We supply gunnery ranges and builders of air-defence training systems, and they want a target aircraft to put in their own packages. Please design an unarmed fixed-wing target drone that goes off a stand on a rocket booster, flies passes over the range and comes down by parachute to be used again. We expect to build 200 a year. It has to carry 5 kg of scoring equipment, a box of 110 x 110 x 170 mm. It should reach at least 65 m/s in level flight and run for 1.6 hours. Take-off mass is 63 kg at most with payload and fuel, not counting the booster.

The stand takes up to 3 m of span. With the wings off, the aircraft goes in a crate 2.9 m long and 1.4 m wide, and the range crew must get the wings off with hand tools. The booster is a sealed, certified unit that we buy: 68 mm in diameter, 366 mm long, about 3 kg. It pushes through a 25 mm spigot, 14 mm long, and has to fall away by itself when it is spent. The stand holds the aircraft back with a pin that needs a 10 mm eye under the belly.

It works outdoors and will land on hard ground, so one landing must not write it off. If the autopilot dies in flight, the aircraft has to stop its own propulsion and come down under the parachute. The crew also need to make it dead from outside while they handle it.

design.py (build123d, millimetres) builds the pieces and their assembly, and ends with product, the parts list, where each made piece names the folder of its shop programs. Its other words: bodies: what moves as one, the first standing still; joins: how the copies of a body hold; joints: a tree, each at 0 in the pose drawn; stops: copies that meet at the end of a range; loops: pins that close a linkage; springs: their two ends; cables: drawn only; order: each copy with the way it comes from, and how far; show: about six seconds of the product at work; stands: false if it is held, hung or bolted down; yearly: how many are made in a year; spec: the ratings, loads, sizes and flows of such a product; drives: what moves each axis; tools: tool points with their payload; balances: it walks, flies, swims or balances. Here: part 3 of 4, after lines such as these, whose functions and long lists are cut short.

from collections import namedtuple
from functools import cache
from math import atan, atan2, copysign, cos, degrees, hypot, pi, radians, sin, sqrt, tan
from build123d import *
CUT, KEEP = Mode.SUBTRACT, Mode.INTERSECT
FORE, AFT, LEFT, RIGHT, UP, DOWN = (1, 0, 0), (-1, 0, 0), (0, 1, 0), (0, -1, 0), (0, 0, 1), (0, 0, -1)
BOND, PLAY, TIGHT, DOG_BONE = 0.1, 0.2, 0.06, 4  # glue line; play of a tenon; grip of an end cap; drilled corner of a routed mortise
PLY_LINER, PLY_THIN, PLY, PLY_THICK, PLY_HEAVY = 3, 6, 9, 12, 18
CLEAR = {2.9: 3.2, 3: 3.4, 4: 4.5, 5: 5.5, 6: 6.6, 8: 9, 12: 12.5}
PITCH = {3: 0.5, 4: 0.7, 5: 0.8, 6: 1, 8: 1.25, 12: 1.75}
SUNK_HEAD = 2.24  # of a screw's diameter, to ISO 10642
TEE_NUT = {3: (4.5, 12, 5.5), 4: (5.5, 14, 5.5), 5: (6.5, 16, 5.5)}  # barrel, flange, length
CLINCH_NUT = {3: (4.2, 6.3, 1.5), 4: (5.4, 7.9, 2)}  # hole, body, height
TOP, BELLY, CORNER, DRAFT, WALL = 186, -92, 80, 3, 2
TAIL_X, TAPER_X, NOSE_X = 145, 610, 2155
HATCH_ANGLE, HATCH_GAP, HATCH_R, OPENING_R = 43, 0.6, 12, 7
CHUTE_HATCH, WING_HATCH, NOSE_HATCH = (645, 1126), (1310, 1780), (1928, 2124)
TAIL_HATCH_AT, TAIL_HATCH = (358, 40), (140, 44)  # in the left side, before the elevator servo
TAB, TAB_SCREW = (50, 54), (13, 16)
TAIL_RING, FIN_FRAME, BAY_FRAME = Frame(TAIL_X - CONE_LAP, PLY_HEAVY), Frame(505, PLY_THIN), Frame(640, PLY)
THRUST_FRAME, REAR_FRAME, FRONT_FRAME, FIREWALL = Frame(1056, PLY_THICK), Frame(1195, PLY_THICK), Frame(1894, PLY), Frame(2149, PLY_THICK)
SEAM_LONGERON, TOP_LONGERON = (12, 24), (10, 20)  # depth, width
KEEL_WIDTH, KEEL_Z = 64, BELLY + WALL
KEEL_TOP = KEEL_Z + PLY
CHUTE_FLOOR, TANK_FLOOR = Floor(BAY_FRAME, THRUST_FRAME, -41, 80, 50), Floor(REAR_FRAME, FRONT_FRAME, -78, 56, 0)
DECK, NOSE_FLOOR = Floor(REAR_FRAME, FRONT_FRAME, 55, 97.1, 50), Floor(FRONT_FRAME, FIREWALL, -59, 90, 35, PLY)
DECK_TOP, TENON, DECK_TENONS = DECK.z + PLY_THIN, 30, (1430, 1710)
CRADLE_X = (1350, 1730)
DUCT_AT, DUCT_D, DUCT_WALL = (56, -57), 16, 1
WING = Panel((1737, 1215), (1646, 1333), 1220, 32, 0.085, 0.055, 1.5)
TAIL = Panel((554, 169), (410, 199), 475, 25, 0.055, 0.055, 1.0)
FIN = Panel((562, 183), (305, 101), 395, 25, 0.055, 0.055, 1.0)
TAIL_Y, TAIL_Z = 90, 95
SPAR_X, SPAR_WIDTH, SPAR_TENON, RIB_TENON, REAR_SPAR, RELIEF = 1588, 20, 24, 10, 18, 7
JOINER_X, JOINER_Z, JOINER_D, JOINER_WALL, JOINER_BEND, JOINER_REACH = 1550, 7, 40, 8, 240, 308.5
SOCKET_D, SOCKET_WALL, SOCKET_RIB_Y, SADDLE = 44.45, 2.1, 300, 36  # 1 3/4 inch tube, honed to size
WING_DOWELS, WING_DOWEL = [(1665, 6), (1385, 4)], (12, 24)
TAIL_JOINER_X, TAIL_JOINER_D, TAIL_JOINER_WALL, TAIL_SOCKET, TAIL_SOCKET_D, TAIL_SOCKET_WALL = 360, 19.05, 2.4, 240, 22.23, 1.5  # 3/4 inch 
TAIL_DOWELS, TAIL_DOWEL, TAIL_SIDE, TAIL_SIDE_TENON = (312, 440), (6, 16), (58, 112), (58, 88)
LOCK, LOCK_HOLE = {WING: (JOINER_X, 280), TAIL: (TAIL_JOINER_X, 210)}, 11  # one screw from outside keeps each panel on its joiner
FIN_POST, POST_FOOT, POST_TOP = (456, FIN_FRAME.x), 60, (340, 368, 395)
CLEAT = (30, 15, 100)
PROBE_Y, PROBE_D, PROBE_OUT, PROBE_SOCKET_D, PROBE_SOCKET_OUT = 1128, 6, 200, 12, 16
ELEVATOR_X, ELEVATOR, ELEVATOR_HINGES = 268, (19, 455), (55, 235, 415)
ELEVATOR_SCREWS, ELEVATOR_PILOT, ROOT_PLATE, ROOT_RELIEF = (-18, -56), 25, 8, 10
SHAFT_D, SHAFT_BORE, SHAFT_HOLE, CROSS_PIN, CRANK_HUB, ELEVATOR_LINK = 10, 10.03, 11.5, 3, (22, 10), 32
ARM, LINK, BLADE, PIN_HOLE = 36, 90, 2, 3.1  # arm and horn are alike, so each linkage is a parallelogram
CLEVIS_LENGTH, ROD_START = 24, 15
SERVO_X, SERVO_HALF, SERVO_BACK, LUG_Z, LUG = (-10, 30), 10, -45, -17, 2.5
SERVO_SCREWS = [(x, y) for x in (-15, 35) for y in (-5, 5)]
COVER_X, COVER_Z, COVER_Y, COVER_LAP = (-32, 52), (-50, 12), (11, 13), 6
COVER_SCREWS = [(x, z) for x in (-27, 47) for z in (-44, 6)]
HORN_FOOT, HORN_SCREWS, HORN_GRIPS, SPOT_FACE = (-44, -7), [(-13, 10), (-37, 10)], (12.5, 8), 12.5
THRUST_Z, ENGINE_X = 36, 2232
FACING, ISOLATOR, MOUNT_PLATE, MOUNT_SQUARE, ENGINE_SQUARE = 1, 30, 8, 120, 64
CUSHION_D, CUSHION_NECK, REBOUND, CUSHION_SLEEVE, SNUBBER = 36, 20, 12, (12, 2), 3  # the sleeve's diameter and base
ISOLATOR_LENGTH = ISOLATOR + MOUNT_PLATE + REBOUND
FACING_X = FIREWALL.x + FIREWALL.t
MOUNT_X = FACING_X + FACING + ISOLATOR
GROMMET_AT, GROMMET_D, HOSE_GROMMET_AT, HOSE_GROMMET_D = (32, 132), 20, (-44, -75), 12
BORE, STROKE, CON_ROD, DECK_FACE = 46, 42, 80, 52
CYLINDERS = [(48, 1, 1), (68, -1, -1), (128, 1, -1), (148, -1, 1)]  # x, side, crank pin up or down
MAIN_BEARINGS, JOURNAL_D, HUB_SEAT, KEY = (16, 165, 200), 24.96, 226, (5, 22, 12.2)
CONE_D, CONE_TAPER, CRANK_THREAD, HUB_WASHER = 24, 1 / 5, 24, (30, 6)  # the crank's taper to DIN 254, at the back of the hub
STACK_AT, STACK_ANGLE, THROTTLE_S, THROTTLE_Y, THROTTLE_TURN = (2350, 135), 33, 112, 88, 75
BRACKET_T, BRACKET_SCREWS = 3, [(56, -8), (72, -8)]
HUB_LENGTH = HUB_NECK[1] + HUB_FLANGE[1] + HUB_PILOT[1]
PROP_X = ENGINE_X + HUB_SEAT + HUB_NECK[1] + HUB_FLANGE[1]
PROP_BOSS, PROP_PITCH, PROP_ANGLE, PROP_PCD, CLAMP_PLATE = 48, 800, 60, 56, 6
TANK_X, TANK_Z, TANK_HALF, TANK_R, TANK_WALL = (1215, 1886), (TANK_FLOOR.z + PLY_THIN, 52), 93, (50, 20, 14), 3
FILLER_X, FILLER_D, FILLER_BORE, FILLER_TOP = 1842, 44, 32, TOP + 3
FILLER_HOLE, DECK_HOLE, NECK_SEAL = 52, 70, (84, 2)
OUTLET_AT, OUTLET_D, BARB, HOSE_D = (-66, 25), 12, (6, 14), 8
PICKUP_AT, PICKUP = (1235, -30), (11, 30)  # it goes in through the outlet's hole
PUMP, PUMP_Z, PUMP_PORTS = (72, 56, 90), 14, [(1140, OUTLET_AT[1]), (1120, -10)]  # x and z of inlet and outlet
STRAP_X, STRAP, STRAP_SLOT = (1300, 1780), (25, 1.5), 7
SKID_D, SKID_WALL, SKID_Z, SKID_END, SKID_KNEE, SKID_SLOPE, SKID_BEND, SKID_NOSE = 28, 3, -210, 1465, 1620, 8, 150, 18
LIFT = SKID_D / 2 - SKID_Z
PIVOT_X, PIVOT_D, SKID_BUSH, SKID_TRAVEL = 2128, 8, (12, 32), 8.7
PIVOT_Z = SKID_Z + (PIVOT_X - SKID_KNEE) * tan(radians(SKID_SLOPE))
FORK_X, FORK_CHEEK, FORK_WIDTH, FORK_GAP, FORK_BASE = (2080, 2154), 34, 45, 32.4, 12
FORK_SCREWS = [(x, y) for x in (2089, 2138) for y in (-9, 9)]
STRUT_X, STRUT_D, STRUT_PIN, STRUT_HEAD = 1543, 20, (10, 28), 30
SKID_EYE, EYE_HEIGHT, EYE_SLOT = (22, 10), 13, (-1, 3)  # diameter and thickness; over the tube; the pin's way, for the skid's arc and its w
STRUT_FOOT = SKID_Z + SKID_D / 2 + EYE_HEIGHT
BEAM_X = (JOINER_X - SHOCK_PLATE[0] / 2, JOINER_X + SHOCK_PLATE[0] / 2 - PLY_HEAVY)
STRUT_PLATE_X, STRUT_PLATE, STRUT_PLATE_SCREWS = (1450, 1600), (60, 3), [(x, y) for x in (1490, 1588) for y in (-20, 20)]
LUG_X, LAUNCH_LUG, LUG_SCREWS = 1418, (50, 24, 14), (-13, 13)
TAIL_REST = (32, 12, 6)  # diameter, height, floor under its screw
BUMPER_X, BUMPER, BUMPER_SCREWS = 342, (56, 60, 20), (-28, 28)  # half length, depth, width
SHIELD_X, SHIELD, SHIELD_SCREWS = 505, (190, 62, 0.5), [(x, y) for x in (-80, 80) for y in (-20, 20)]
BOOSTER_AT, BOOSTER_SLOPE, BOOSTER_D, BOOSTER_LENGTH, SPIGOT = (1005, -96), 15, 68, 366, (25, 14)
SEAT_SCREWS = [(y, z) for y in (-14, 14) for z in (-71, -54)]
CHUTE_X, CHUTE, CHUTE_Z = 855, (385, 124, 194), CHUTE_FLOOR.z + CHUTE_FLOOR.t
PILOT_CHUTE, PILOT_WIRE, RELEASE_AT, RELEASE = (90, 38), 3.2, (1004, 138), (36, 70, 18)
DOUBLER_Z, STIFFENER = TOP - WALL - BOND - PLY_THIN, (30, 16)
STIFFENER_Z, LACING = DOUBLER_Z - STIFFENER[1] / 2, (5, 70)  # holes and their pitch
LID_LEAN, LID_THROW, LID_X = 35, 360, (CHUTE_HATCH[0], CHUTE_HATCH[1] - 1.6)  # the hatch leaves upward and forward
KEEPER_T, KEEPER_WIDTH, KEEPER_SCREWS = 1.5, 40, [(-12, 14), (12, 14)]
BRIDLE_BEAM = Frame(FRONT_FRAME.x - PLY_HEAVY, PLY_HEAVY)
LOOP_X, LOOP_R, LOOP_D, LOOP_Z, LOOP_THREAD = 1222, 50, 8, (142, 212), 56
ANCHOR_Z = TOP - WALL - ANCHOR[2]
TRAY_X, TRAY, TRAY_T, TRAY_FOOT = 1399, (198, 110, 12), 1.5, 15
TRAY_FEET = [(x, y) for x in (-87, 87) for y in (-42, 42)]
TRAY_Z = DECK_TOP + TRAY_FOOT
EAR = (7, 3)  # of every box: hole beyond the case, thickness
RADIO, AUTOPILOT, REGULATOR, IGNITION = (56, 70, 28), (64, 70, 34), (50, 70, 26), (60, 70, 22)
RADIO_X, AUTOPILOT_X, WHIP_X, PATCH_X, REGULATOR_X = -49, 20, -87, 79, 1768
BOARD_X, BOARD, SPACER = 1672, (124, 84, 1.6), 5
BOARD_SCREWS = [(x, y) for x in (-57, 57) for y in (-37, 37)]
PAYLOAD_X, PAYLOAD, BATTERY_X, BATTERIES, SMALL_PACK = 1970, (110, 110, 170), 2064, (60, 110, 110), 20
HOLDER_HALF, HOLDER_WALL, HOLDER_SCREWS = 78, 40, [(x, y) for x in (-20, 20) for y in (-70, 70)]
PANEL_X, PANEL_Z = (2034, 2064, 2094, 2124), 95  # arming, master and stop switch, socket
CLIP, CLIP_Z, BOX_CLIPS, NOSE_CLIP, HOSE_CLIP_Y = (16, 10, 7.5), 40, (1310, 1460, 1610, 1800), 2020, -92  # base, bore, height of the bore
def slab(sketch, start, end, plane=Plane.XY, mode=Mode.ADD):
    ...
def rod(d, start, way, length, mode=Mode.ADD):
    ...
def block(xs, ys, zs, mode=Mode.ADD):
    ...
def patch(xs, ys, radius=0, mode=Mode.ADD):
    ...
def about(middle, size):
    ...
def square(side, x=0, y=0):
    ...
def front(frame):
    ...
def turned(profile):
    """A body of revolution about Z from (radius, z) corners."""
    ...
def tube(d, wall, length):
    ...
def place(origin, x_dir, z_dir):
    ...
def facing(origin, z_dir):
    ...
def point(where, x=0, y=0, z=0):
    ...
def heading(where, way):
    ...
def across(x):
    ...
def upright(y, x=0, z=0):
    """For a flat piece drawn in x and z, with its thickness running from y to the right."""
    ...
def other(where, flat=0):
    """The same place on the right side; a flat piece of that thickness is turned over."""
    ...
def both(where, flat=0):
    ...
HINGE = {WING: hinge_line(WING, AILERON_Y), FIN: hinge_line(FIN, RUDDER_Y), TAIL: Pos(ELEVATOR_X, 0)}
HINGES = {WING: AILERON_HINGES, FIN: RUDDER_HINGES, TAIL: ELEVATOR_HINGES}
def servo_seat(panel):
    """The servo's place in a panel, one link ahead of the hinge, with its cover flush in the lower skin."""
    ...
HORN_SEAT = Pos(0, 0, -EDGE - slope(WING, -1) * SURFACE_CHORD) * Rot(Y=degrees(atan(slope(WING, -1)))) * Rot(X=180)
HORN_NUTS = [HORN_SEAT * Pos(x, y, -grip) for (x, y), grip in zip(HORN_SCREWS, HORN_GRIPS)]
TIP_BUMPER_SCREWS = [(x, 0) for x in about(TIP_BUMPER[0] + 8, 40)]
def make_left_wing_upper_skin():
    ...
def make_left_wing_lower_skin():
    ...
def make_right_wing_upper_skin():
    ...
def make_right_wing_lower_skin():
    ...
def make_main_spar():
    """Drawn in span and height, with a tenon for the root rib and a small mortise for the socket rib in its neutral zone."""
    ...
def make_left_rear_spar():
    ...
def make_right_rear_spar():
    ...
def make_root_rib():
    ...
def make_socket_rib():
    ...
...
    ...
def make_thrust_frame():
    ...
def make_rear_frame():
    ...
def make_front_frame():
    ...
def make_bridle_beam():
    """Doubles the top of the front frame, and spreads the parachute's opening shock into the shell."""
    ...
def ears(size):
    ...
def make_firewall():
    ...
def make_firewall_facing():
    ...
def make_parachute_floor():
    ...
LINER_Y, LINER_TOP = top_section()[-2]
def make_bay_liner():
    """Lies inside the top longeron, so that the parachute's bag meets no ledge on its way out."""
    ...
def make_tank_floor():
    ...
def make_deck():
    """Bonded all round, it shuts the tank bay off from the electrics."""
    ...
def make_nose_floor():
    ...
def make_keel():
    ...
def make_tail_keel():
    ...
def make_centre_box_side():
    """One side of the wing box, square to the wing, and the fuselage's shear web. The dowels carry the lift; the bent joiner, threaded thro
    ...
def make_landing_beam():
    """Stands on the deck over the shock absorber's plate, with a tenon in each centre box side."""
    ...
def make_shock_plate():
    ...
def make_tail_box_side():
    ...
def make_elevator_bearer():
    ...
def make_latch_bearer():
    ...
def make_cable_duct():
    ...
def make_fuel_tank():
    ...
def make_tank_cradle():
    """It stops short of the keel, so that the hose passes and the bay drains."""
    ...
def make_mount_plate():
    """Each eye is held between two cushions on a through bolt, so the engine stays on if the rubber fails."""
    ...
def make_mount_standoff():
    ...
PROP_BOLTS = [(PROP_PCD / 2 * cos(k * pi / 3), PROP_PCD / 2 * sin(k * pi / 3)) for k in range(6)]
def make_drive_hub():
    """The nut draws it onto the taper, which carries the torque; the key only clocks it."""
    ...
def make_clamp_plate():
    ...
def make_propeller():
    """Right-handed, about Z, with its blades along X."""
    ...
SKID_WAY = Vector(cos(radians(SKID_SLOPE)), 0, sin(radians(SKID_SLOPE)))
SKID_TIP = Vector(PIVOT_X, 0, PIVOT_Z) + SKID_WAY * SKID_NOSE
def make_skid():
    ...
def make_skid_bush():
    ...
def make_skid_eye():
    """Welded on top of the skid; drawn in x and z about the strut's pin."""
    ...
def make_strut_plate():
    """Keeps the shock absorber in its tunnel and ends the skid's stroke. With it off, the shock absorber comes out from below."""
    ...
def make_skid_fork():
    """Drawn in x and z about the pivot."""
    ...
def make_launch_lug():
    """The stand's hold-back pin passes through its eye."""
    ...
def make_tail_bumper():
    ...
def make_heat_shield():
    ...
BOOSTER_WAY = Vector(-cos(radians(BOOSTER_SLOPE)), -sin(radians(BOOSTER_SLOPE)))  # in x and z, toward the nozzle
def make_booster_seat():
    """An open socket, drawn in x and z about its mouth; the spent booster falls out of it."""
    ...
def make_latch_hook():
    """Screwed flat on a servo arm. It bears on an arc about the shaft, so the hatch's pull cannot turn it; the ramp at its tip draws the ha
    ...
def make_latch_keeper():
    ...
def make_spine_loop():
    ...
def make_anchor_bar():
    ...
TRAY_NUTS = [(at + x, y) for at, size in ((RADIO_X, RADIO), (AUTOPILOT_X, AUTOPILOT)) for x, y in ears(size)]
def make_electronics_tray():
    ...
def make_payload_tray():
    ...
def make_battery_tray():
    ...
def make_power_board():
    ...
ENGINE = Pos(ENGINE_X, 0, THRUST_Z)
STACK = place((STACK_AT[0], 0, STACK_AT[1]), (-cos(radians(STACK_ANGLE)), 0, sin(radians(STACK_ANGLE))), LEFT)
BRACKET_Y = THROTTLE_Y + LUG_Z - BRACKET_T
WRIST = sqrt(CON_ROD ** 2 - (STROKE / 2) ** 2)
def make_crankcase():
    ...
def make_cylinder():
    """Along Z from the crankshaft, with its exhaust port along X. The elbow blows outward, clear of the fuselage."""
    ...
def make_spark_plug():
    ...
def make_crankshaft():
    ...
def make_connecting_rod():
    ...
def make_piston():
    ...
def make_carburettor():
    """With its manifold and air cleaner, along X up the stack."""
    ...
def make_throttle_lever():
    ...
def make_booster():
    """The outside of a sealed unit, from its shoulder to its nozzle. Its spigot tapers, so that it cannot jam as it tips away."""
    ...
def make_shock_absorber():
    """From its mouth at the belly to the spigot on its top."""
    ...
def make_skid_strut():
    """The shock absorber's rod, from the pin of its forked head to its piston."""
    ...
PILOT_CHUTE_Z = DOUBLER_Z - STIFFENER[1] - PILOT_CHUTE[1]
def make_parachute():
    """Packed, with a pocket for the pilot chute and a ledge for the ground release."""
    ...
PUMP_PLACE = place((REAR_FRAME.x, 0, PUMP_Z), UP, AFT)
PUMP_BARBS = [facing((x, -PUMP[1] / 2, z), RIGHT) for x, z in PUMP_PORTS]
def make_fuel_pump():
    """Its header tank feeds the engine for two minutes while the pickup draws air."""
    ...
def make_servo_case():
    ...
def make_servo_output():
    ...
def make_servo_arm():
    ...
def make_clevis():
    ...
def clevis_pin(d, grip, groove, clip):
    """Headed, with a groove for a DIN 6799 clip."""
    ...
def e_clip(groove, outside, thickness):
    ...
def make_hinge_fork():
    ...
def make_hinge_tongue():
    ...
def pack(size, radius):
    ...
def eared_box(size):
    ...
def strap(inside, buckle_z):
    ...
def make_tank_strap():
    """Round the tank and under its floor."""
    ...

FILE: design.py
def load_strap(load):
    with BuildSketch() as inside:
        patch(about(0, load[1]), (-TRAY_T - NOSE_FLOOR.t, load[2]))
    return strap(inside.sketch, load[2] - 15)


def stepped(*steps, bore=0, start=0):
    """Round steps of (diameter, length), one on the other along Z."""
    with BuildPart() as part:
        z = start
        for d, length in steps:
            rod(d, (0, 0, z), UP, length)
            z += length
        if bore:
            rod(bore, (0, 0, start), UP, z - start, CUT)
    return part.part


def make_tray_isolator():
    with BuildPart() as foot:
        add(stepped((4, PLY_THIN), (15, TRAY_FOOT), start=-PLY_THIN))
        rod(4, (0, 0, TRAY_FOOT), DOWN, 6, CUT)
    return foot.part


def make_tail_rest():
    d, height, floor = TAIL_REST
    with BuildPart() as rest:
        rod(d, (0, 0, 0), UP, height)
        fillet(rest.edges().sort_by(Axis.Z)[-1], height - 2)
        add(stepped((CLEAR[2.9], floor), (7, height - floor)), mode=CUT)
    return rest.part


def make_filler_cap():
    with BuildPart() as cap:
        add(stepped((FILLER_BORE - 2, 2), (22, 12), (54, 9), start=-14))
        block((-22, 22), (-4, 4), (9, 16))
    return cap.part


def make_filler_bung():
    """As the cap's lever swells it: squeezed in the hole, and bulging under it."""
    return stepped((FILLER_BORE - 2, 2), (FILLER_BORE + 2, 10 - TANK_WALL), (FILLER_BORE + 1.5, TANK_WALL), bore=22, start=-12)


def make_tank_bushing():
    return stepped((OUTLET_D + 3, 2), (OUTLET_D + 1, TANK_WALL), (OUTLET_D + 6, 2), bore=7, start=-2 - TANK_WALL)


def make_tank_nipple():
    """Its bead snaps behind the bushing."""
    return stepped(BARB, (9, 2), (7.4, TANK_WALL + 4), (12, 14), BARB, bore=4, start=-BARB[1] - TANK_WALL - 4)


def grommet(hole, wall, bore):
    lip = (hole + min(hole / 4, 5), 2)
    return stepped(lip, (hole, wall), lip, bore=bore, start=-2)


def toggle_switch():
    return stepped((20, 22), (12, 10), (4, 12), start=-22 - WALL)


def make_hose_clamp():
    with BuildPart() as clamp:
        rod(HOSE_D + 1, (0, 0, -3), UP, 6)
        block((0, HOSE_D / 2 + 3), (-2, 2), (-3, 3))
        rod(HOSE_D, (0, 0, -3), UP, 6, CUT)
    return clamp.part


def make_cable_clip():
    base, bore, height = CLIP
    with BuildPart() as clip:
        block(about(0, base), about(0, base), (0, 1.5))
        rod(bore + 3, (-4, 0, height), FORE, 8)
        rod(bore, (-4, 0, height), FORE, 8, CUT)
    return clip.part


def make_airspeed_probe():
    r, tip = PROBE_D / 2, PROBE_SOCKET - PROBE_SOCKET_OUT + PROBE_OUT
    return turned([(1, -10), (1.8, -10), (1.8, 0), (r, 0), (r, tip - 6), (1.5, tip), (1, tip)])


# Standard fasteners

HEX = {3: 5.5, 4: 7, 5: 8, 6: 10, 8: 13, 12: 18}


def hexagon(flats, start, end, mode=Mode.ADD):
    with BuildSketch() as shape:
        RegularPolygon(flats / 2, 6, major_radius=False)
    slab(shape.sketch, start, end, mode=mode)


@cache
def cap_screw(d, length):
    with BuildPart() as screw:
        add(stepped((d, length), ({3: 5.5, 4: 7, 5: 8.5, 6: 10}[d], d), start=-length))
        hexagon({3: 2.5, 4: 3, 5: 4, 6: 5}[d], 0.45 * d, d, CUT)
    return screw.part


@cache
def button_screw(length):
    with BuildPart() as screw:
        add(turned([(0, -length), (2, -length), (2, 0), (3.8, 0), (3.8, 0.35), (3.4, 0.9), (1.8, 2.2), (0, 2.2)]))
        hexagon(2.5, 0.9, 2.2, CUT)
    return screw.part


@cache
def tapping_screw(length):
    with BuildPart() as screw:
        add(turned([(0, -length), (0.3, -length), (1.45, 2.3 - length), (1.45, 0), (2.75, 0), (2.75, 1.4), (1.8, 2.4), (0, 2.4)]))
        block((-1.4, 1.4), (-0.3, 0.3), (1.1, 3), CUT)
        block((-0.3, 0.3), (-1.4, 1.4), (1.1, 3), CUT)
    return screw.part


@cache
def hex_bolt(d, length):
    with BuildPart() as bolt:
        rod(d, (0, 0, 0), DOWN, length)
        hexagon(HEX[d], 0, {8: 5.3}[d])
    return bolt.part


@cache
def sunk_screw(d, length):
    head = SUNK_HEAD * d / 2
    with BuildPart() as screw:
        add(turned([(0, -length), (d / 2, -length), (d / 2, d / 2 - head), (head, 0), (0, 0)]))
        hexagon(d - 2, -0.4 * d, 0, CUT)
    return screw.part


def dowel(d, length):
    with BuildPart() as pin:
        rod(d, (0, 0, 0), UP, length)
        chamfer(pin.edges().filter_by(GeomType.CIRCLE), d / 10)
    return pin.part


def set_screw(d, length):
    with BuildPart() as screw:
        rod(d, (0, 0, 0), DOWN, length)
        hexagon(d / 2, -d / 2, 0, CUT)
    return screw.part


@cache
def nut(d, height, collar=0):
    with BuildPart() as part:
        hexagon(HEX[d], 0, height)
        if collar:
            rod(0.9 * HEX[d], (0, 0, height), UP, collar)
        rod(d, (0, 0, 0), UP, height + collar, CUT)
    return part.part


WASHER = {5: (5.3, 10, 1), 6: (6.4, 12, 1.6)}


@cache
def washer(d):
    return stepped(WASHER[d][1:], bore=WASHER[d][0])


def clinch_nut(d):
    hole, body, height = CLINCH_NUT[d]
    return stepped((hole, 0.9), (body, height), bore=d, start=-0.9)


@cache
def tee_nut(d):
    barrel, flange, length = TEE_NUT[d]
    return stepped((flange, 1), (barrel, length), bore=d, start=-1)


# Where the pieces stand

AIR = Pos(0, 0, LIFT)
LEFT_TAIL = Pos(0, TAIL_Y, TAIL_Z)
TAILS = [LEFT_TAIL, Pos(0, -TAIL_Y, TAIL_Z) * Rot(X=180)]
FLAPS = [*both(LEFT_WING * HINGE[WING]), FIN_ROOT * HINGE[FIN]]  # left aileron, right aileron, rudder
HINGE_PLACES = [*[flap * Pos(0, y) for flap, panel in zip(FLAPS, (WING, WING, FIN)) for y in HINGES[panel]], *[t * HINGE[TAIL] * Pos(0, y) for t in TAILS for y in ELEVATOR_HINGES]]
CONTROLS = ["left aileron", "right aileron", "rudder", "elevator", "throttle"]
SERVOS = [*both(LEFT_WING * servo_seat(WING)), FIN_ROOT * servo_seat(FIN), ELEVATOR_SERVO, STACK * Pos(0, 0, THROTTLE_Y) * THROTTLE_SERVO, LATCH_SERVO]
HANGING = place((0, 0, 0), DOWN, LEFT)
CRANKS = [*both(FLAPS[0] * HANGING), FLAPS[2] * HANGING, ELEVATOR_CRANK * Rot(Z=90 + ELEVATOR_LINK), STACK * Pos(THROTTLE_S, 0, THROTTLE_Y) * Rot(Z=90 + THROTTLE_TURN / 2)]
ARMS = [*[Location(servo.position, crank.orientation) for servo, crank in zip(SERVOS, CRANKS)], LATCH_SERVO * Rot(Z=180)]
PUSHRODS = [place(point(arm, ARM), crank.position - arm.position, heading(arm, UP)) for arm, crank in zip(ARMS, CRANKS)]
CLEVISES = [link * end for link in PUSHRODS for end in (Pos(), Pos(LINK, 0) * Rot(Z=180))]
PROBE = other(LEFT_WING * place((SPAR_X - SPAR_WIDTH / 2, PROBE_Y, 0), DOWN, FORE))
LONGERON_MIDDLE = Pos((front(FIREWALL) + BAY_FRAME.x) / 2, 0)
HATCHES = [(Pos(0, 0, TOP), WING_HATCH), (Pos(0, 0, TOP), NOSE_HATCH), (TAIL_HATCH_PLACE, about(0, TAIL_HATCH[0]))]
TABS = [seat * Pos(x, 0, -WALL - BOND - PLY_THIN) * Rot(Z=turn) for seat, xs in HATCHES for x, turn in zip(xs, (0, 180))]
WING_DOWEL_PLACES = [both(LEFT_WING * facing((x, 0, z), RIGHT))[k] for k in (0, 1) for x, z in WING_DOWELS]
ELEVATOR_SHAFT = Pos(ELEVATOR_X, 0, TAIL_Z)
ISOLATORS = [facing((FACING_X + FACING, y, z), FORE) for y, z in square(MOUNT_SQUARE, 0, THRUST_Z)]
ISOLATOR_SEATS = [p * end for end in (Pos(0, 0, -FACING - FIREWALL.t) * Rot(X=180), Pos(0, 0, ISOLATOR_LENGTH)) for p in ISOLATORS]
BARRELS = [ENGINE * place((x, 0, 0), DOWN, (0, side, 0)) for x, side, _ in CYLINDERS]
BIG_ENDS = [ENGINE * place((x, 0, throw * STROKE / 2), (0, side * WRIST, -throw * STROKE / 2), FORE) for x, side, throw in CYLINDERS]
HUB = ENGINE * place((HUB_SEAT, 0, 0), UP, FORE)
PROPELLER = place((PROP_X, 0, THRUST_Z), UP, FORE) * Rot(Z=PROP_ANGLE)
IGNITION_BOX = across(FACING_X + FACING) * Pos(0, THRUST_Z)
PIVOT = facing((PIVOT_X, 0, PIVOT_Z), LEFT)
STRUT_EYE = facing((STRUT_X, 0, STRUT_FOOT), LEFT)
BELLY_SCREWS = [TAIL_BELLY * Pos(BUMPER_X + x, 0, WALL + PLY_THIN) for x in BUMPER_SCREWS]
BOOSTER = facing((BOOSTER_AT[0], 0, BOOSTER_AT[1]), (BOOSTER_WAY.X, 0, BOOSTER_WAY.Y))
SEAT_PLACES = [facing((front(THRUST_FRAME), y, z), FORE) for y, z in SEAT_SCREWS]
LID_WAY = facing((CHUTE_X, 0, STIFFENER_Z), (sin(radians(LID_LEAN)), 0, cos(radians(LID_LEAN))))
HOOK = ARMS[5] * Pos(0, 0, 1.5 * BLADE) * Rot(X=180)
TRAY_TOP = Pos(TRAY_X, 0, TRAY_Z + TRAY_T)
BOARD_PLACE = Pos(BOARD_X, 0, DECK_TOP + SPACER)
HOLDERS = [Pos(x, 0, NOSE_FLOOR.z + NOSE_FLOOR.t + TRAY_T) for x in (PAYLOAD_X, BATTERY_X)]
PANEL_PLACES = [side_wall(x, PANEL_Z) for x in PANEL_X]
PACK_Y = (BATTERIES[1] - SMALL_PACK) / 2
OUTLET = facing((TANK_X[0], *OUTLET_AT), AFT)
PICKUP_PLACE = facing((*PICKUP_AT, TANK_Z[0] + TANK_WALL + PICKUP[0] / 2 + BOND), FORE)
HOSE_ENDS = [OUTLET * Pos(0, 0, 20), *[barb * Pos(0, 0, 2) for barb in PUMP_BARBS], STACK * facing((THROTTLE_S, -8, -24), DOWN)]
LONGERON_CLIP = place((NOSE_CLIP, *on_shoulder(CORNER - WALL - BOND / 2 - TOP_LONGERON[0], HATCH_ANGLE)), FORE, (0, -sin(radians(HATCH_ANGLE)), -cos(radians(HATCH_ANGLE))))
CLIPS = [*[LEFT_WING * place((x, -PLY, CLIP_Z), FORE, RIGHT) for x in BOX_CLIPS], LONGERON_CLIP, place((FACING_X + FACING, HOSE_CLIP_Y, THRUST_Z), UP, FORE)]


def each(places, piece, shift=Pos()):
    return [AIR * where * shift * piece for where in places]


if __name__ == "__main__":
    lock_nut = {d: nut(d, height, collar) for d, height, collar in ((3, 2.4, 1.6), (8, 6.8, 2.4), (12, 10.8, 3.6))}
    small_pack = pack((BATTERIES[0], SMALL_PACK, BATTERIES[2]), 2)
    assembly = Compound(children=[
        AIR * make_lower_shell(),  # Lower shell-1
        AIR * make_upper_shell(),  # Upper shell-1
        AIR * make_tail_cone(),  # Tail cone-1
        *each(cone_screws()[:4], tapping_screw(13), Pos(0, 0, BOND)),  # Cone screw
        AIR * cone_screws()[4] * Pos(0, 0, BOND) * make_tail_rest(),  # Tail rest-1
        AIR * cone_screws()[4] * Pos(0, 0, BOND + TAIL_REST[2]) * tapping_screw(19),  # Rest screw-1
        AIR * Pos(NOSE_X, 0) * make_nose_collar(),  # Nose collar-1
        AIR * make_equipment_hatch(),  # Equipment hatch-1
        AIR * make_nose_hatch(),  # Nose hatch-1
        AIR * TAIL_HATCH_PLACE * Pos(0, 0, -WALL) * make_tail_hatch(),  # Tail hatch-1
        AIR * VENT_PLACE * Pos(0, 0, BOND) * make_nose_vent(),  # Nose vent-1
        *each(TABS, make_hatch_tab()),  # Hatch tab
        *each([tab * Pos(TAB_SCREW[0], y) for tab in TABS for y in about(0, 2 * TAB_SCREW[1])], tee_nut(4)),  # Hatch tee nut
        *each([seat * Pos(at) for seat, xs in HATCHES for at in tab_screws(xs)], button_screw(10)),  # Hatch screw, thread lock

        AIR * across(TAIL_RING.x) * make_tail_ring(),  # Tail ring-1
        AIR * across(BUMPER_FRAME.x) * make_bumper_frame(),  # Bumper frame-1
        AIR * across(FIN_FRAME.x) * make_fin_frame(),  # Fin frame-1
        AIR * across(BAY_FRAME.x) * make_bay_frame(),  # Bay frame-1
        AIR * across(THRUST_FRAME.x) * make_thrust_frame(),  # Thrust frame-1
        AIR * across(REAR_FRAME.x) * make_rear_frame(),  # Rear frame-1
        AIR * across(FRONT_FRAME.x) * make_front_frame(),  # Front frame-1

        AIR * across(BRIDLE_BEAM.x) * make_bridle_beam(),  # Bridle beam-1
        AIR * across(FIREWALL.x) * make_firewall(),  # Firewall-1
        AIR * across(FACING_X) * make_firewall_facing(),  # Firewall facing-1
        *each([LONGERON_MIDDLE, LONGERON_MIDDLE * Rot(Z=180)], make_seam_longeron()),  # Seam longeron
        *each([LONGERON_MIDDLE, LONGERON_MIDDLE * Rot(Z=180)], make_top_longeron()),  # Top longeron
        *each(both(Pos(0, 0, -SEAM_LONGERON[1] / 2), SEAM_LONGERON[1]), make_tail_longeron()),  # Tail longeron
        AIR * Pos(0, 0, KEEL_Z) * make_keel(),  # Keel-1
        AIR * TAIL_BELLY * Pos(0, 0, WALL) * make_tail_keel(),  # Tail keel-1
        AIR * Pos(0, 0, CHUTE_FLOOR.z) * make_parachute_floor(),  # Parachute floor-1
        *each(both(upright(LINER_Y), PLY_LINER), make_bay_liner()),  # Bay liner
        AIR * Pos(0, 0, TANK_FLOOR.z) * make_tank_floor(),  # Tank floor-1
        AIR * Pos(0, 0, DECK.z) * make_deck(),  # Deck-1
        *each([across(x) for x in BEAM_X], make_landing_beam()),  # Landing beam
        AIR * Pos(JOINER_X, 0, DECK.z) * make_shock_plate(),  # Shock plate-1
        AIR * Pos(0, 0, NOSE_FLOOR.z) * make_nose_floor(),  # Nose floor-1
        *each(both(LEFT_WING * upright(0), PLY), make_centre_box_side()),  # Centre box side
        *each(both(upright(TAIL_Y), PLY_THIN), make_tail_box_side()),  # Tail box side
        AIR * across(BAY_FRAME.x) * Pos(DUCT_AT) * make_cable_duct(),  # Cable duct-1

        AIR * LEFT_WING * make_left_wing_upper_skin(),  # Left wing upper skin-1
        AIR * LEFT_WING * make_left_wing_lower_skin(),  # Left wing lower skin-1
        AIR * other(LEFT_WING) * make_right_wing_upper_skin(),  # Right wing upper skin-1
        AIR * other(LEFT_WING) * make_right_wing_lower_skin(),  # Right wing lower skin-1
        *each(both(LEFT_WING * across(SPAR_X - SPAR_WIDTH / 2), SPAR_WIDTH), make_main_spar()),  # Main spar
        AIR * FLAPS[0] * make_left_rear_spar(),  # Left rear spar-1
        AIR * FLAPS[1] * make_right_rear_spar(),  # Right rear spar-1
        *each(both(LEFT_WING * upright(PLY), PLY), make_root_rib()),  # Root rib
        *each(both(LEFT_WING * upright(SOCKET_RIB_Y + PLY), PLY), make_socket_rib()),  # Socket rib
        *each(both(LEFT_WING * upright(WING.span), PLY_THIN), make_tip_rib()),  # Tip rib
        *each(both(LEFT_WING * place((JOINER_X, 0, JOINER_Z), DOWN, LEFT)), make_joiner_sleeve()),  # Joiner sleeve
        *each(both(LEFT_WING * place((JOINER_X, PLY + PLAY, JOINER_Z), FORE, LEFT)), make_sleeve_saddle()),  # Sleeve saddle
        AIR * LEFT_WING * make_left_nose_core(),  # Left nose core-1
        AIR * other(LEFT_WING) * make_right_nose_core(),  # Right nose core-1
        AIR * LEFT_WING * make_left_rear_core(),  # Left rear core-1
        AIR * other(LEFT_WING) * make_right_rear_core(),  # Right rear core-1
        AIR * LEFT_WING * make_left_wing_tip(),  # Left wing tip-1
        AIR * other(LEFT_WING) * make_right_wing_tip(),  # Right wing tip-1
        *each(both(LEFT_WING * upright(WING.span + PLY_THIN), PLY_THIN), make_tip_bumper()),  # Tip bumper
        *each([both(LEFT_WING * facing((x, WING.span + PLY_THIN, z), LEFT))[k] for k in (0, 1) for x, z in TIP_BUMPER_SCREWS], tapping_screw(13)),  # Tip bumper screw
        AIR * JOINER * make_wing_joiner(),  # Wing joiner-1
        *each(WING_DOWEL_PLACES, dowel(*WING_DOWEL), Pos(0, 0, -WING_DOWEL[1] / 2)),  # Wing dowel
        *each(WING_LOCKS, cap_screw(5, 10)),  # Wing screw, thread lock
        AIR * PROBE * make_probe_holder(),  # Probe holder-1
        AIR * PROBE * make_airspeed_probe(),  # Airspeed probe-1
        AIR * PROBE * facing((PROBE_D / 2 + 4, 0, PROBE_SCREW), FORE) * set_screw(3, 4),  # Probe set screw, thread lock-1

        *each(TAILS, make_tailplane_skin_a()),  # Tailplane skin A
        *each(TAILS, make_tailplane_skin_b()),  # Tailplane skin B
        *each(TAILS, make_tailplane_core()),  # Tailplane core
        *each(TAILS, make_tailplane_outer_core()),  # Tailplane outer core
        *each(TAILS, make_tailplane_root_rib(), upright(PLY_THIN)),  # Tailplane root rib
        *each(TAILS, make_tailplane_socket_rib(), upright(TAIL_SOCKET)),  # Tailplane socket rib
        *each(TAILS, make_tailplane_tip_rib(), upright(TAIL.span)),  # Tailplane tip rib
        *each(TAILS, make_tailplane_spar(), HINGE[TAIL]),  # Tailplane spar
        *each(TAILS, make_tailplane_sleeve(), place((TAIL_JOINER_X, 0, 0), UP, LEFT)),  # Tailplane sleeve
        *each(TAILS, make_tailplane_tip()),  # Tailplane tip
        AIR * place((TAIL_JOINER_X, -TAIL_JOINER / 2, TAIL_Z), UP, LEFT) * make_tailplane_joiner(),  # Tailplane joiner-1
        *each([t * facing((x, -TAIL_DOWEL[1] / 2, 0), LEFT) for t in TAILS for x in TAIL_DOWELS], dowel(*TAIL_DOWEL)),  # Tailplane dowel
        *each(TAILS, button_screw(10), Pos(*LOCK[TAIL], TAIL_SOCKET_D / 2)),  # Tailplane screw, thread lock
        *each(TAILS, make_elevator(), HINGE[TAIL]),  # Elevator
        *each(both(LEFT_TAIL * HINGE[TAIL] * upright(ELEVATOR[0]), ROOT_PLATE), make_elevator_root_plate()),  # Elevator root plate
        *each([ELEVATOR_SHAFT * pin for pin in SHAFT_PINS[1:]], dowel(CROSS_PIN + TIGHT, 18), Pos(0, 0, -9)),  # Elevator pin
        *each([t * HINGE[TAIL] * facing((x, ELEVATOR[0] - ROOT_PLATE, 0), RIGHT) for t in TAILS for x in ELEVATOR_SCREWS], tapping_screw(32)),  # Root plate screw
        AIR * ELEVATOR_SHAFT * make_elevator_shaft(),  # Elevator shaft-1
        *each(TAILS, stepped((SHAFT_D + 2, PLY_THIN), (16, 1), bore=SHAFT_D + 0.06), facing((ELEVATOR_X, -PLY_THIN, 0), LEFT)),  # Elevator bush
        AIR * ELEVATOR_CRANK * make_elevator_crank(),  # Elevator crank-1
        AIR * ELEVATOR_SHAFT * SHAFT_PINS[0] * Pos(0, 0, -CRANK_HUB[0] / 2) * dowel(CROSS_PIN + TIGHT, CRANK_HUB[0]),  # Elevator crank pin-1
        AIR * ELEVATOR_SERVO * Pos(0, 0, LUG_Z - PLY) * make_elevator_bearer(),  # Elevator bearer-1

        AIR * FIN_ROOT * make_left_fin_skin(),  # Left fin skin-1
        AIR * FIN_ROOT * make_right_fin_skin(),  # Right fin skin-1
        AIR * FIN_ROOT * make_fin_core(),  # Fin core-1
        AIR * FIN_ROOT * upright(PLY_THIN) * make_fin_root_rib(),  # Fin root rib-1
        AIR * FIN_ROOT * upright(FIN.span) * make_fin_tip_rib(),  # Fin tip rib-1
        AIR * FLAPS[2] * make_fin_spar(),  # Fin spar-1
        AIR * FIN_ROOT * make_fin_tip(),  # Fin tip-1
        AIR * FIN_ROOT * make_fin_fillet(),  # Fin fillet-1
        AIR * upright(PLY_THICK / 2) * make_fin_post(),  # Fin post-1
        *each(both(Pos(FIN_FRAME.x - CLEAT[0] / 2, (PLY_THICK + CLEAT[1]) / 2 + BOND, POST_FOOT + CLEAT[2] / 2)), make_fin_cleat()),  # Fin cleat

        *each(FLAPS[:2], make_aileron()),  # Aileron
        AIR * FLAPS[2] * make_rudder(),  # Rudder-1
        *each(HINGE_PLACES, make_hinge_fork()),  # Hinge fork
        *each(HINGE_PLACES, make_hinge_tongue()),  # Hinge tongue
        *each(FLAPS, make_control_horn(), HORN_SEAT),  # Control horn
        *each([flap * seat for flap in FLAPS for seat in HORN_NUTS], tee_nut(3)),  # Horn tee nut
        *each(FLAPS, cap_screw(3, 16), HORN_SEAT * Pos(*HORN_SCREWS[0], BLADE)),  # Front horn screw, thread lock
        *each(FLAPS, cap_screw(3, 10), HORN_SEAT * Pos(*HORN_SCREWS[1], BLADE)),  # Rear horn screw, thread lock
        *each(SERVOS, make_servo_case()),  # Servo case
        *each(ARMS, make_servo_output()),  # Servo output
        *each(ARMS, make_servo_arm()),  # Servo arm
        *each([*ARMS[:5], ARMS[5] * Pos(0, 0, BLADE)], cap_screw(3, 10), Pos(0, 0, BLADE / 2)),  # Arm screw, thread lock
        *each([servo * Pos(x, y, LUG_Z + LUG) for servo in (*SERVOS[:4], SERVOS[5]) for x, y in SERVO_SCREWS], tapping_screw(9.5)),  # Lug screw
        AIR * SERVOS[0] * make_servo_cover(),  # Servo cover-1
        AIR * SERVOS[2] * make_servo_cover(),  # Fin servo cover-1
        AIR * SERVOS[1] * make_right_servo_cover(),  # Right servo cover-1
        AIR * SERVOS[0] * make_left_cover_frame(),  # Left cover frame-1
        AIR * SERVOS[1] * make_right_cover_frame(),  # Right cover frame-1
        AIR * SERVOS[2] * make_fin_cover_frame(),  # Fin cover frame-1
        *each([servo * facing((x, side * COVER_Y[1], z), (0, side, 0)) for servo, side in zip(SERVOS, (1, -1, 1)) for x, z in COVER_SCREWS], tapping_screw(9.5)),  # Cover screw
        *each(PUSHRODS, stepped((4, LINK - 2 * ROD_START), start=2 * ROD_START - LINK), facing((ROD_START, 0, 0), AFT)),  # Pushrod
        *each(CLEVISES, make_clevis()),  # Clevis
        *each(CLEVISES, nut(4, 3.2), facing((CLEVIS_LENGTH, 0, 0), FORE)),  # Clevis lock nut
        *each(CLEVISES, clevis_pin(3, 8.1, 2.3, 0.6), Pos(0, 0, 4)),  # Clevis pin
        *each(CLEVISES, e_clip(2.3, 6, 0.6), Pos(0, 0, -4.72)),  # Clevis clip

        *each(ISOLATORS, stepped((CUSHION_D, CUSHION_SLEEVE[1]), (CUSHION_SLEEVE[0], ISOLATOR_LENGTH - CUSHION_SLEEVE[1]), bore=8.4)),  # Isolator sleeve
        *each(ISOLATORS, stepped((CUSHION_D, ISOLATOR - CUSHION_SLEEVE[1]), (CUSHION_NECK, MOUNT_PLATE), bore=CUSHION_SLEEVE[0], start=CUSHION_SLEEVE[1])),  # Engine isolator
        *each(ISOLATORS, stepped((CUSHION_D, REBOUND), bore=CUSHION_SLEEVE[0]), Pos(0, 0, ISOLATOR + MOUNT_PLATE)),  # Rebound cushion
        *each(ISOLATOR_SEATS, stepped((CUSHION_D, SNUBBER), bore=8.4)),  # Isolator washer
        *each(ISOLATOR_SEATS[4:], hex_bolt(8, 80), Pos(0, 0, SNUBBER)),  # Isolator bolt
        *each(ISOLATOR_SEATS[:4], lock_nut[8], Pos(0, 0, SNUBBER)),  # Isolator nut
        AIR * across(MOUNT_X) * Pos(0, THRUST_Z) * make_mount_plate(),  # Mount plate-1
        *each([facing((MOUNT_X + MOUNT_PLATE, y, z), FORE) for y, z in square(ENGINE_SQUARE, 0, THRUST_Z)], make_mount_standoff()),  # Mount standoff
        *each([facing((MOUNT_X, y, z), AFT) for y, z in square(ENGINE_SQUARE, 0, THRUST_Z)], sunk_screw(6, 55)),  # Mount screw, thread lock
        AIR * ENGINE * make_crankcase(),  # Engine crankcase-1
        AIR * ENGINE * make_crankshaft(),  # Engine crankshaft-1
        *each([ENGINE * facing((x, 0, 0), FORE) for x in MAIN_BEARINGS], stepped((52, 15), bore=25)),  # Main bearing
        *each(BARRELS, make_cylinder()),  # Engine cylinder
        *each(BARRELS, make_spark_plug()),  # Spark plug
        *each(BARRELS, make_piston(), Pos(0, 0, WRIST)),  # Piston
        *each(BIG_ENDS, make_connecting_rod()),  # Connecting rod
        AIR * STACK * make_carburettor(),  # Carburettor-1
        AIR * CRANKS[4] * make_throttle_lever(),  # Throttle lever-1
        AIR * STACK * Pos(0, 0, BRACKET_Y) * make_throttle_bracket(),  # Throttle bracket-1
        *each([STACK * Pos(x, y, BRACKET_Y + BRACKET_T) for x, y in BRACKET_SCREWS], button_screw(10)),  # Bracket screw, thread lock
        *each([SERVOS[4] * Pos(x, y, LUG_Z + LUG) for x, y in SERVO_SCREWS], cap_screw(3, 6)),  # Throttle screw, thread lock
        AIR * HUB * make_drive_hub(),  # Drive hub-1
        AIR * HUB * Pos(0, 0, HUB_LENGTH) * stepped(HUB_WASHER, bore=13),  # Hub washer-1
        AIR * HUB * Pos(0, 0, HUB_LENGTH + HUB_WASHER[1]) * lock_nut[12],  # Hub nut, thread lock-1
        AIR * PROPELLER * make_propeller(),  # Propeller-1
        AIR * PROPELLER * Pos(0, 0, PROP_BOSS) * make_clamp_plate(),  # Clamp plate-1
        *each([PROPELLER * Pos(x, y, PROP_BOSS + CLAMP_PLATE) for x, y in PROP_BOLTS], cap_screw(6, 65)),  # Hub screw, thread lock
        AIR * IGNITION_BOX * eared_box(IGNITION),  # Ignition module-1
        *each([IGNITION_BOX * Pos(x, y, EAR[1]) for x, y in ears(IGNITION)], tapping_screw(13)),  # Module screw
        AIR * across(FIREWALL.x) * Pos(GROMMET_AT) * grommet(GROMMET_D, FIREWALL.t + FACING, 15),  # Grommet-1
        AIR * across(FIREWALL.x) * Pos(HOSE_GROMMET_AT) * grommet(HOSE_GROMMET_D, FIREWALL.t + FACING, HOSE_D),  # Hose grommet-1

        AIR * make_fuel_tank(),  # Fuel tank-1
        *each([p for x in CRADLE_X for p in both(across(x), PLY)], make_tank_cradle()),  # Tank cradle
        *each([Pos(x, 0) for x in STRAP_X], make_tank_strap()),  # Tank strap
        AIR * Pos(FILLER_X, 0, FILLER_TOP) * make_filler_cap(),  # Filler cap-1
        AIR * Pos(FILLER_X, 0, FILLER_TOP) * make_filler_bung(),  # Filler bung-1
        AIR * Pos(FILLER_X, 0, TOP - WALL) * grommet(FILLER_HOLE, WALL, FILLER_D - 1),  # Filler grommet-1
        AIR * Pos(FILLER_X, 0, DECK_TOP) * stepped(NECK_SEAL, bore=FILLER_D - 1),  # Neck collar-1
        AIR * OUTLET * make_tank_bushing(),  # Tank bushing-1
        AIR * OUTLET * make_tank_nipple(),  # Tank nipple-1
        AIR * PICKUP_PLACE * stepped(PICKUP, BARB, bore=4),  # Pickup weight-1
        AIR * PUMP_PLACE * make_fuel_pump(),  # Fuel pump-1
        *each([PUMP_PLACE * Pos(x, y, EAR[1]) for x, y in ears(PUMP)], tapping_screw(13)),  # Pump screw
        *each(HOSE_ENDS, make_hose_clamp(), Pos(0, 0, 5)),  # Hose clamp

        AIR * make_skid(),  # Skid-1
        AIR * PIVOT * Pos(0, 0, -SKID_BUSH[1] / 2) * make_skid_bush(),  # Skid bush-1
        AIR * Pos(STRUT_X, 0, STRUT_FOOT) * make_skid_strut(),  # Skid strut-1
        AIR * Pos(STRUT_X, 0, BELLY) * make_shock_absorber(),  # Shock absorber-1
        AIR * upright(SKID_EYE[1] / 2, STRUT_X, STRUT_FOOT) * make_skid_eye(),  # Skid eye-1
        AIR * STRUT_EYE * Pos(0, 0, -STRUT_PIN[1] / 2) * dowel(*STRUT_PIN),  # Strut pin-1
        *each([facing((SKID_END, 0, SKID_Z), AFT), facing(SKID_TIP, SKID_WAY)], stepped((SKID_D - 2 * SKID_WALL + TIGHT, 10), (SKID_D - 1, 2), start=-10)),  # Skid end cap
        AIR * upright(0, PIVOT_X, PIVOT_Z) * make_skid_fork(),  # Skid fork-1
        *each([facing((x, y, KEEL_TOP), DOWN) for x, y in FORK_SCREWS], tee_nut(5)),  # Fork tee nut
        *each([facing((x, y, BELLY - FORK_BASE), DOWN) for x, y in FORK_SCREWS], cap_screw(5, 25)),  # Fork screw, thread lock
        AIR * PIVOT * Pos(0, 0, FORK_WIDTH / 2) * clevis_pin(PIVOT_D, FORK_WIDTH + 0.2, 6, 0.7),  # Skid pin-1
        AIR * PIVOT * Pos(0, 0, -FORK_WIDTH / 2 - 0.92) * e_clip(6, 12, 0.7),  # Skid clip-1
        AIR * Pos(0, 0, BELLY - STRUT_PLATE[1]) * make_strut_plate(),  # Strut plate-1
        *each([facing((x, y, KEEL_TOP), DOWN) for x, y in STRUT_PLATE_SCREWS], tee_nut(4)),  # Keel tee nut
        *each([facing((x, y, BELLY - STRUT_PLATE[1]), DOWN) for x, y in STRUT_PLATE_SCREWS], button_screw(16)),  # Strut plate screw, thread lock
        AIR * upright(0, LUG_X, BELLY) * make_launch_lug(),  # Launch lug-1
        *each([facing((x, y, KEEL_TOP), DOWN) for x, y in LUG_HOLES], tee_nut(5)),  # Lug tee nut
        *each([facing((x, y, BELLY - LAUNCH_LUG[1]), DOWN) for x, y in LUG_HOLES], sunk_screw(5, 35)),  # Launch lug screw, thread lock
        AIR * TAIL_BELLY * upright(0, BUMPER_X) * make_tail_bumper(),  # Tail bumper-1
        *each(BELLY_SCREWS, washer(5)),  # Keel washer
        *each(BELLY_SCREWS, cap_screw(5, 20), Pos(0, 0, WASHER[5][2])),  # Keel screw, thread lock
        AIR * TAIL_BELLY * Pos(SHIELD_X, 0, -SHIELD[2]) * make_heat_shield(),  # Heat shield-1
        *each([TAIL_BELLY * facing((SHIELD_X + x, y, -SHIELD[2]), DOWN) for x, y in SHIELD_SCREWS], tapping_screw(9.5)),  # Shield screw
        AIR * upright(0, *BOOSTER_AT) * make_booster_seat(),  # Booster seat-1
        *each(SEAT_PLACES, washer(6)),  # Thrust washer
        *each(SEAT_PLACES, cap_screw(6, 25), Pos(0, 0, WASHER[6][2])),  # Thrust screw, thread lock
        AIR * BOOSTER * make_booster(),  # Booster-1

        AIR * Pos(CHUTE_X, 0, CHUTE_Z) * make_parachute(),  # Parachute-1
        AIR * Pos(CHUTE_X, 0, PILOT_CHUTE_Z) * tube(PILOT_CHUTE[0], PILOT_WIRE, PILOT_CHUTE[1]),  # Pilot chute spring-1
        AIR * Pos(RELEASE_AT[0], 0, RELEASE_AT[1]) * pack(RELEASE, 4),  # Ground release-1
        AIR * make_parachute_hatch(),  # Parachute hatch-1
        AIR * Pos(0, 0, DOUBLER_Z) * make_hatch_doubler(),  # Hatch doubler-1
        AIR * Pos(0, 0, STIFFENER_Z) * make_hatch_stiffener(),  # Hatch stiffener-1
        AIR * KEEPER_SEAT * make_latch_keeper(),  # Latch keeper-1
        *each([Pos(x, y, TOP) for x, y in LID_SCREWS], button_screw(16)),  # Lid screw, thread lock
        *each([KEEPER_SEAT * Pos(x, y, KEEPER_T) for x, y in KEEPER_SCREWS], clinch_nut(4)),  # Keeper nut
        AIR * LATCH_SERVO * Pos(0, 0, LUG_Z - PLY_THIN) * make_latch_bearer(),  # Latch bearer-1
        AIR * HOOK * make_latch_hook(),  # Latch hook-1
        AIR * ARMS[5] * Pos(ARM, 0, 1.5 * BLADE) * cap_screw(3, 10),  # Hook screw-1
        AIR * ARMS[5] * facing((ARM, 0, -BLADE / 2), DOWN) * lock_nut[3],  # Hook nut-1
        AIR * Pos(LOOP_X, 0) * make_spine_loop(),  # Spine loop-1
        AIR * Pos(LOOP_X, 0, ANCHOR_Z) * make_anchor_bar(),  # Anchor bar-1
        *each([Pos(x, 0, TOP) for x in about(LOOP_X, 2 * LOOP_R)], stepped((24, 2), bore=8.4)),  # Loop washer
        *each([Pos(x, 0, TOP + 2) for x in about(LOOP_X, 2 * LOOP_R)], nut(8, 6.8)),  # Loop nut
        *each([facing((x, 0, ANCHOR_Z), DOWN) for x in about(LOOP_X, 2 * LOOP_R)], lock_nut[8]),  # Loop lock nut

        AIR * TRAY_TOP * Pos(0, 0, -TRAY_T) * make_electronics_tray(),  # Electronics tray-1
        *each([Pos(TRAY_X + x, y, DECK.z) for x, y in TRAY_FEET], tee_nut(4)),  # Deck tee nut
        *each([Pos(TRAY_X + x, y, DECK_TOP) for x, y in TRAY_FEET], make_tray_isolator()),  # Tray isolator
        *each([TRAY_TOP * Pos(at) for at in TRAY_FEET], button_screw(6)),  # Tray screw, thread lock
        *each([TRAY_TOP * facing((x, y, -TRAY_T), DOWN) for x, y in TRAY_NUTS], clinch_nut(3)),  # Clinch nut
        AIR * TRAY_TOP * Pos(RADIO_X, 0) * eared_box(RADIO),  # Command radio-1
        AIR * TRAY_TOP * Pos(AUTOPILOT_X, 0) * eared_box(AUTOPILOT),  # Autopilot-1
        *each([TRAY_TOP * Pos(x, y, EAR[1]) for x, y in TRAY_NUTS], cap_screw(3, 6)),  # Box screw, thread lock
        AIR * TRAY_TOP * Pos(WHIP_X, 0) * stepped((8, 9), (14, 12), (7, 72), start=-9),  # Radio antenna-1
        AIR * TRAY_TOP * Pos(PATCH_X, 0) * stepped((8, 9), (36, 12), (28, 3), start=-9),  # Satellite antenna-1
        *each([TRAY_TOP * facing((x, 0, -TRAY_T), DOWN) for x in (WHIP_X, PATCH_X)], nut(8, 4)),  # Bulkhead nut
        AIR * BOARD_PLACE * make_power_board(),  # Power board-1
        *each([BOARD_PLACE * Pos(x, y, -SPACER) for x, y in BOARD_SCREWS], stepped((7, SPACER), bore=CLEAR[2.9])),  # Board spacer
        *each([BOARD_PLACE * Pos(x, y, BOARD[2]) for x, y in BOARD_SCREWS], cap_screw(3, 12)),  # Board screw, thread lock
        *each([Pos(BOARD_X + x, y, DECK.z) for x, y in BOARD_SCREWS], tee_nut(3)),  # Board tee nut
        AIR * Pos(REGULATOR_X, 0, DECK_TOP) * eared_box(REGULATOR),  # Regulator-1
        *each([Pos(REGULATOR_X + x, y, DECK_TOP + EAR[1]) for x, y in ears(REGULATOR)], tapping_screw(9.5)),  # Deck screw
        AIR * HOLDERS[0] * Pos(0, 0, -TRAY_T) * Rot(Z=90) * make_payload_tray(),  # Payload tray-1
        AIR * HOLDERS[1] * Pos(0, 0, -TRAY_T) * Rot(Z=90) * make_battery_tray(),  # Battery tray-1

        *each([tray * Pos(at) for tray in HOLDERS for at in HOLDER_SCREWS], tapping_screw(9.5)),  # Floor screw
        AIR * HOLDERS[0] * pack(PAYLOAD, 3),  # Scoring unit-1
        AIR * HOLDERS[0] * load_strap(PAYLOAD),  # Payload strap-1
        AIR * HOLDERS[1] * pack((BATTERIES[0], BATTERIES[1] - 2 * SMALL_PACK, BATTERIES[2]), 2),  # Main battery-1
        AIR * HOLDERS[1] * Pos(0, PACK_Y) * small_pack,  # Ignition battery-1
        AIR * HOLDERS[1] * Pos(0, -PACK_Y) * small_pack,  # Recovery battery-1
        AIR * HOLDERS[1] * load_strap(BATTERIES),  # Battery strap-1
        AIR * PANEL_PLACES[0] * toggle_switch(),  # Arming switch-1
        AIR * PANEL_PLACES[1] * toggle_switch(),  # Master switch-1
        AIR * PANEL_PLACES[2] * toggle_switch(),  # Ignition stop switch-1
        AIR * PANEL_PLACES[3] * stepped((18, 14), (12, 12), start=-14 - WALL),  # Ground power socket-1
        *each(PANEL_PLACES, nut(12, 6)),  # Panel nut
        *each(CLIPS, make_cable_clip()),  # Cable clip
    ])


# The product

def world(p):
    return [round(v, 4) for v in Vector(p) + Vector(0, 0, LIFT)]


def way(where, direction=UP):
    return [round(v, 6) for v in heading(where, direction)]


def one(name, k=1):
    return f"{name}-{k}"


def some(name, count, lot=0):
    """The lot-th run of count copies."""
    return [one(name, lot * count + k + 1) for k in range(count)]


def ones(*names):
    return [one(name) for name in names]


def made(material, finish, *names, **words):
    return {name: {"folder": name.lower().replace(" ", "_"), "material": material, "finish": finish, **words} for name in names}


def bought(what, *names, **words):
    return {name: {"bought": what, **words} for name in names}


def thread(d, start, end, male=False, pitch=None):
    start, end = ((0, 0, p) if isinstance(p, (int, float)) else p for p in (start, end))
    return {"male": male, "d": d, "pitch": pitch or PITCH[d], "from": list(start), "to": list(end)}


RED, WHITE, OLIVE, DARK = "#a3141c paint", "#dfe3e8 paint", "#2f3a2c paint", "#34363a paint"
FLAT_FOUR = "aero engine: flat-four two-stroke petrol motor 280 cc, 11 kW at 6500 rpm, with floatless diaphragm carburettor, exhaust elbows, throttle return spring and Hall speed encoder"
SERVO = "sealed brushless servo 7.4 V, 6 N m stall, 3 A, steel spur gearbox 350:1, ball-raced output, potentiometer, keyed locking socket"
SHOCK = "hydraulic shock absorber 44 x 147, 90 stroke, 1100 J at 13.5 kN, with return spring and forked rod end"
MOUNT = "fail-safe two-cushion engine mount 36 x 50 for an M8 through bolt"
STEEL, RUBBER = {"material": "mild steel S235", "finish": "zinc steel"}, {"material": "rubber NR", "finish": "black rubber"}
BOXED, BLACK = {"material": "aluminium 6061-T6", "finish": "black paint"}, {"material": "PA6", "finish": "black plastic"}
CAST, STAINLESS = {"material": "aluminium A356", "finish": DARK}, {"material": "stainless steel 304", "finish": "stainless steel"}
NITRILE = {"material": "rubber NBR", "finish": "black rubber"}

PIECES = {
    **made("PC", RED, "Lower shell", "Tail cone", "Left wing upper skin", "Left wing lower skin", "Right wing upper skin", "Right wing lower skin", "Tailplane skin A", "Tailplane skin B"),
    **made("PC", WHITE, "Upper shell", "Nose collar", "Equipment hatch", "Nose hatch", "Parachute hatch", "Tail hatch", "Left fin skin", "Right fin skin"),
    **made("plywood", "plywood", "Hatch tab", "Hatch doubler", "Tail ring", "Bumper frame", "Fin frame", "Bay frame", "Thrust frame", "Rear frame", "Front frame", "Firewall", "Keel", "Tail keel", "Parachute floor",
           "Tank floor", "Deck", "Nose floor", "Centre box side", "Tail box side", "Root rib", "Socket rib", "Tip rib", "Tailplane root rib", "Tailplane tip rib", "Elevator bearer",
           "Fin root rib", "Fin tip rib", "Fin post", "Tank cradle", "Latch bearer", "Bridle beam", "Landing beam", "Bay liner", "Tailplane socket rib"),
    **made("spruce", "spruce", "Seam longeron", "Top longeron", "Tail longeron", "Hatch stiffener", "Left rear spar", "Right rear spar", "Tailplane spar", "Fin spar", "Fin cleat", "Sleeve saddle"),
    **made("spruce", RED, "Aileron", "Elevator"),
    **made("spruce", WHITE, "Rudder"),
    **made("ash", "ash", "Main spar"),
    **made("beech", "walnut", "Propeller"),  # laminated beech, stained dark and varnished
    **made("foam", "#e8e2c8 plastic", "Left nose core", "Right nose core", "Left rear core", "Right rear core", "Tailplane core", "Tailplane outer core", "Fin core"),  # rigid polyurethane
    **made("PA12", OLIVE, "Left wing tip", "Right wing tip"),
    **made("PA12", RED, "Tailplane tip", "Servo cover", "Right servo cover"),
    **made("PA12", WHITE, "Fin tip", "Fin fillet"),
    **made("PA12", DARK, "Nose vent"),
    **made("PA12", WHITE, "Fin servo cover", folder="servo_cover"),
    **made("PA12", "white plastic", "Left cover frame", "Right cover frame", "Fin cover frame"),
    **made("acetal (POM)", "black plastic", "Tip bumper", "Tail bumper"),
    **made("PVC", "grey plastic", "Cable duct"),
    **made("HDPE", "white plastic", "Fuel tank"),
    **made("aluminium 6061-T6", "aluminium", "Joiner sleeve", "Wing joiner", "Probe holder", "Tailplane sleeve", "Elevator crank", "Anchor bar"),
    **made("aluminium 7075-T6", "black anodised aluminium", "Tailplane joiner", "Drive hub", "Shock plate"),
    **made("aluminium 6061-T6", "black anodised aluminium", "Mount plate", "Mount standoff", "Throttle bracket", "Clamp plate", "Skid fork", "Launch lug"),
    **made("aluminium 6061-T6", RED, "Booster seat", "Strut plate", "Elevator root plate"),
    **made("aluminium 5052-H32", "aluminium", "Firewall facing", "Control horn", "Electronics tray", "Payload tray", "Battery tray"),
    **made("structural steel S355", "black paint", "Skid bush", "Skid eye", "Spine loop"),
    **made("alloy steel 42CrMo4", "black paint", "Skid"),
    **made("stainless steel 304", "stainless steel", "Elevator shaft", "Heat shield", "Latch hook"),
    **made("steel DC01", "zinc steel", "Latch keeper"),
    **made("FR4", "green plastic", "Power board"),

    **bought(FLAT_FOUR, "Engine crankcase", **CAST, grams=2400, threads=[thread(6, (0, y, z), (18, y, z)) for y, z in square(ENGINE_SQUARE)]),
    **bought(FLAT_FOUR, "Engine crankshaft", **STEEL, grams=1650, threads=[thread(12, (HUB_SEAT + HUB_LENGTH, 0, 0), (HUB_SEAT + HUB_LENGTH + CRANK_THREAD, 0, 0), True)]),
    **bought(FLAT_FOUR, "Main bearing", **STEEL, grams=130),
    **bought(FLAT_FOUR, "Engine cylinder", **CAST, grams=680),
    **bought(FLAT_FOUR, "Spark plug", material="bakelite", finish="black plastic", grams=55),
    **bought(FLAT_FOUR, "Piston", material="aluminium A356", finish="aluminium", grams=110),
    **bought(FLAT_FOUR, "Connecting rod", **STEEL, grams=95),
    **bought(FLAT_FOUR, "Carburettor", **CAST, grams=800, threads=[thread(4, (x, y, BRACKET_Y), (x, y, BRACKET_Y - 10)) for x, y in BRACKET_SCREWS]),
    **bought(FLAT_FOUR, "Throttle lever", **STEEL, grams=25),
    **bought(SERVO, "Servo case", **BOXED, grams=78),
    **bought(SERVO, "Servo output", **STEEL, grams=5, threads=[thread(3, -1, -10)]),
    **bought("servo arm 36 mm, 25-tooth spline", "Servo arm", **BOXED, grams=4),
    **bought("pinned aluminium hinge point, 5 mm shanks", "Hinge fork", "Hinge tongue", material="aluminium 6061-T6", finish="aluminium", grams=0.9),
    **bought("clevis M4 for a 3 mm pin", "Clevis", **STEEL, grams=8, threads=[thread(4, (CLEVIS_LENGTH, 0, 0), (12, 0, 0))]),
    **bought("grooved clevis pin 3 x 8", "Clevis pin", **STAINLESS, grams=0.7),
    **bought("grooved clevis pin 8 x 45", "Skid pin", **STAINLESS, grams=22),
    **bought("coiled spring pin 3 x 18, ISO 8750", "Elevator pin", **STAINLESS, grams=0.7),
    **bought("coiled spring pin 3 x 22, ISO 8750", "Elevator crank pin", **STAINLESS, grams=0.8),
    **bought("flanged bronze plain bearing 10 x 12 x 7", "Elevator bush", material="phosphor bronze", finish="bronze", grams=2.9),
    **bought("pronged tee nut M3", "Board tee nut", "Horn tee nut", **STEEL, grams=1, threads=[thread(3, TEE_NUT[3][2], -1)]),
    **bought("pronged tee nut M4", "Hatch tee nut", "Deck tee nut", "Keel tee nut", **STEEL, grams=1.5, threads=[thread(4, TEE_NUT[4][2], -1)]),
    **bought("pronged tee nut M5", "Fork tee nut", "Lug tee nut", **STEEL, grams=2, threads=[thread(5, TEE_NUT[5][2], -1)]),
    **bought(MOUNT, "Engine isolator", **NITRILE, grams=32),
    **bought(MOUNT, "Rebound cushion", **NITRILE, grams=13),
    **bought(MOUNT, "Isolator sleeve", **STEEL, grams=37),
    **bought("snubbing washer 8.4 x 36 x 3", "Isolator washer", **STEEL, grams=23),
    **bought("hardened washer 13 x 30 x 6", "Hub washer", material="steel C45", finish="zinc steel", grams=27),
    **bought("wide washer 8.4 x 24 x 2, ISO 7093", "Loop washer", material="mild steel S235", finish="black paint", grams=6),
    **bought("anti-vibration bobbin 15 x 15, M4 stud and M4 socket", "Tray isolator", **RUBBER, grams=7, threads=[thread(4, 0, -PLY_THIN, True), thread(4, TRAY_FOOT, TRAY_FOOT - 6)]),
    **bought(SHOCK, "Shock absorber", **BOXED, grams=560),
    **bought(SHOCK, "Skid strut", material="alloy steel 42CrMo4", finish="blackened steel", grams=430),
    **bought("screw-on domed glide 32 x 12", "Tail rest", material="PA6", finish="#a3141c plastic", grams=8),
    **bought("grommet 20 x 15 for a 13 mm wall", "Grommet", **NITRILE, grams=4),
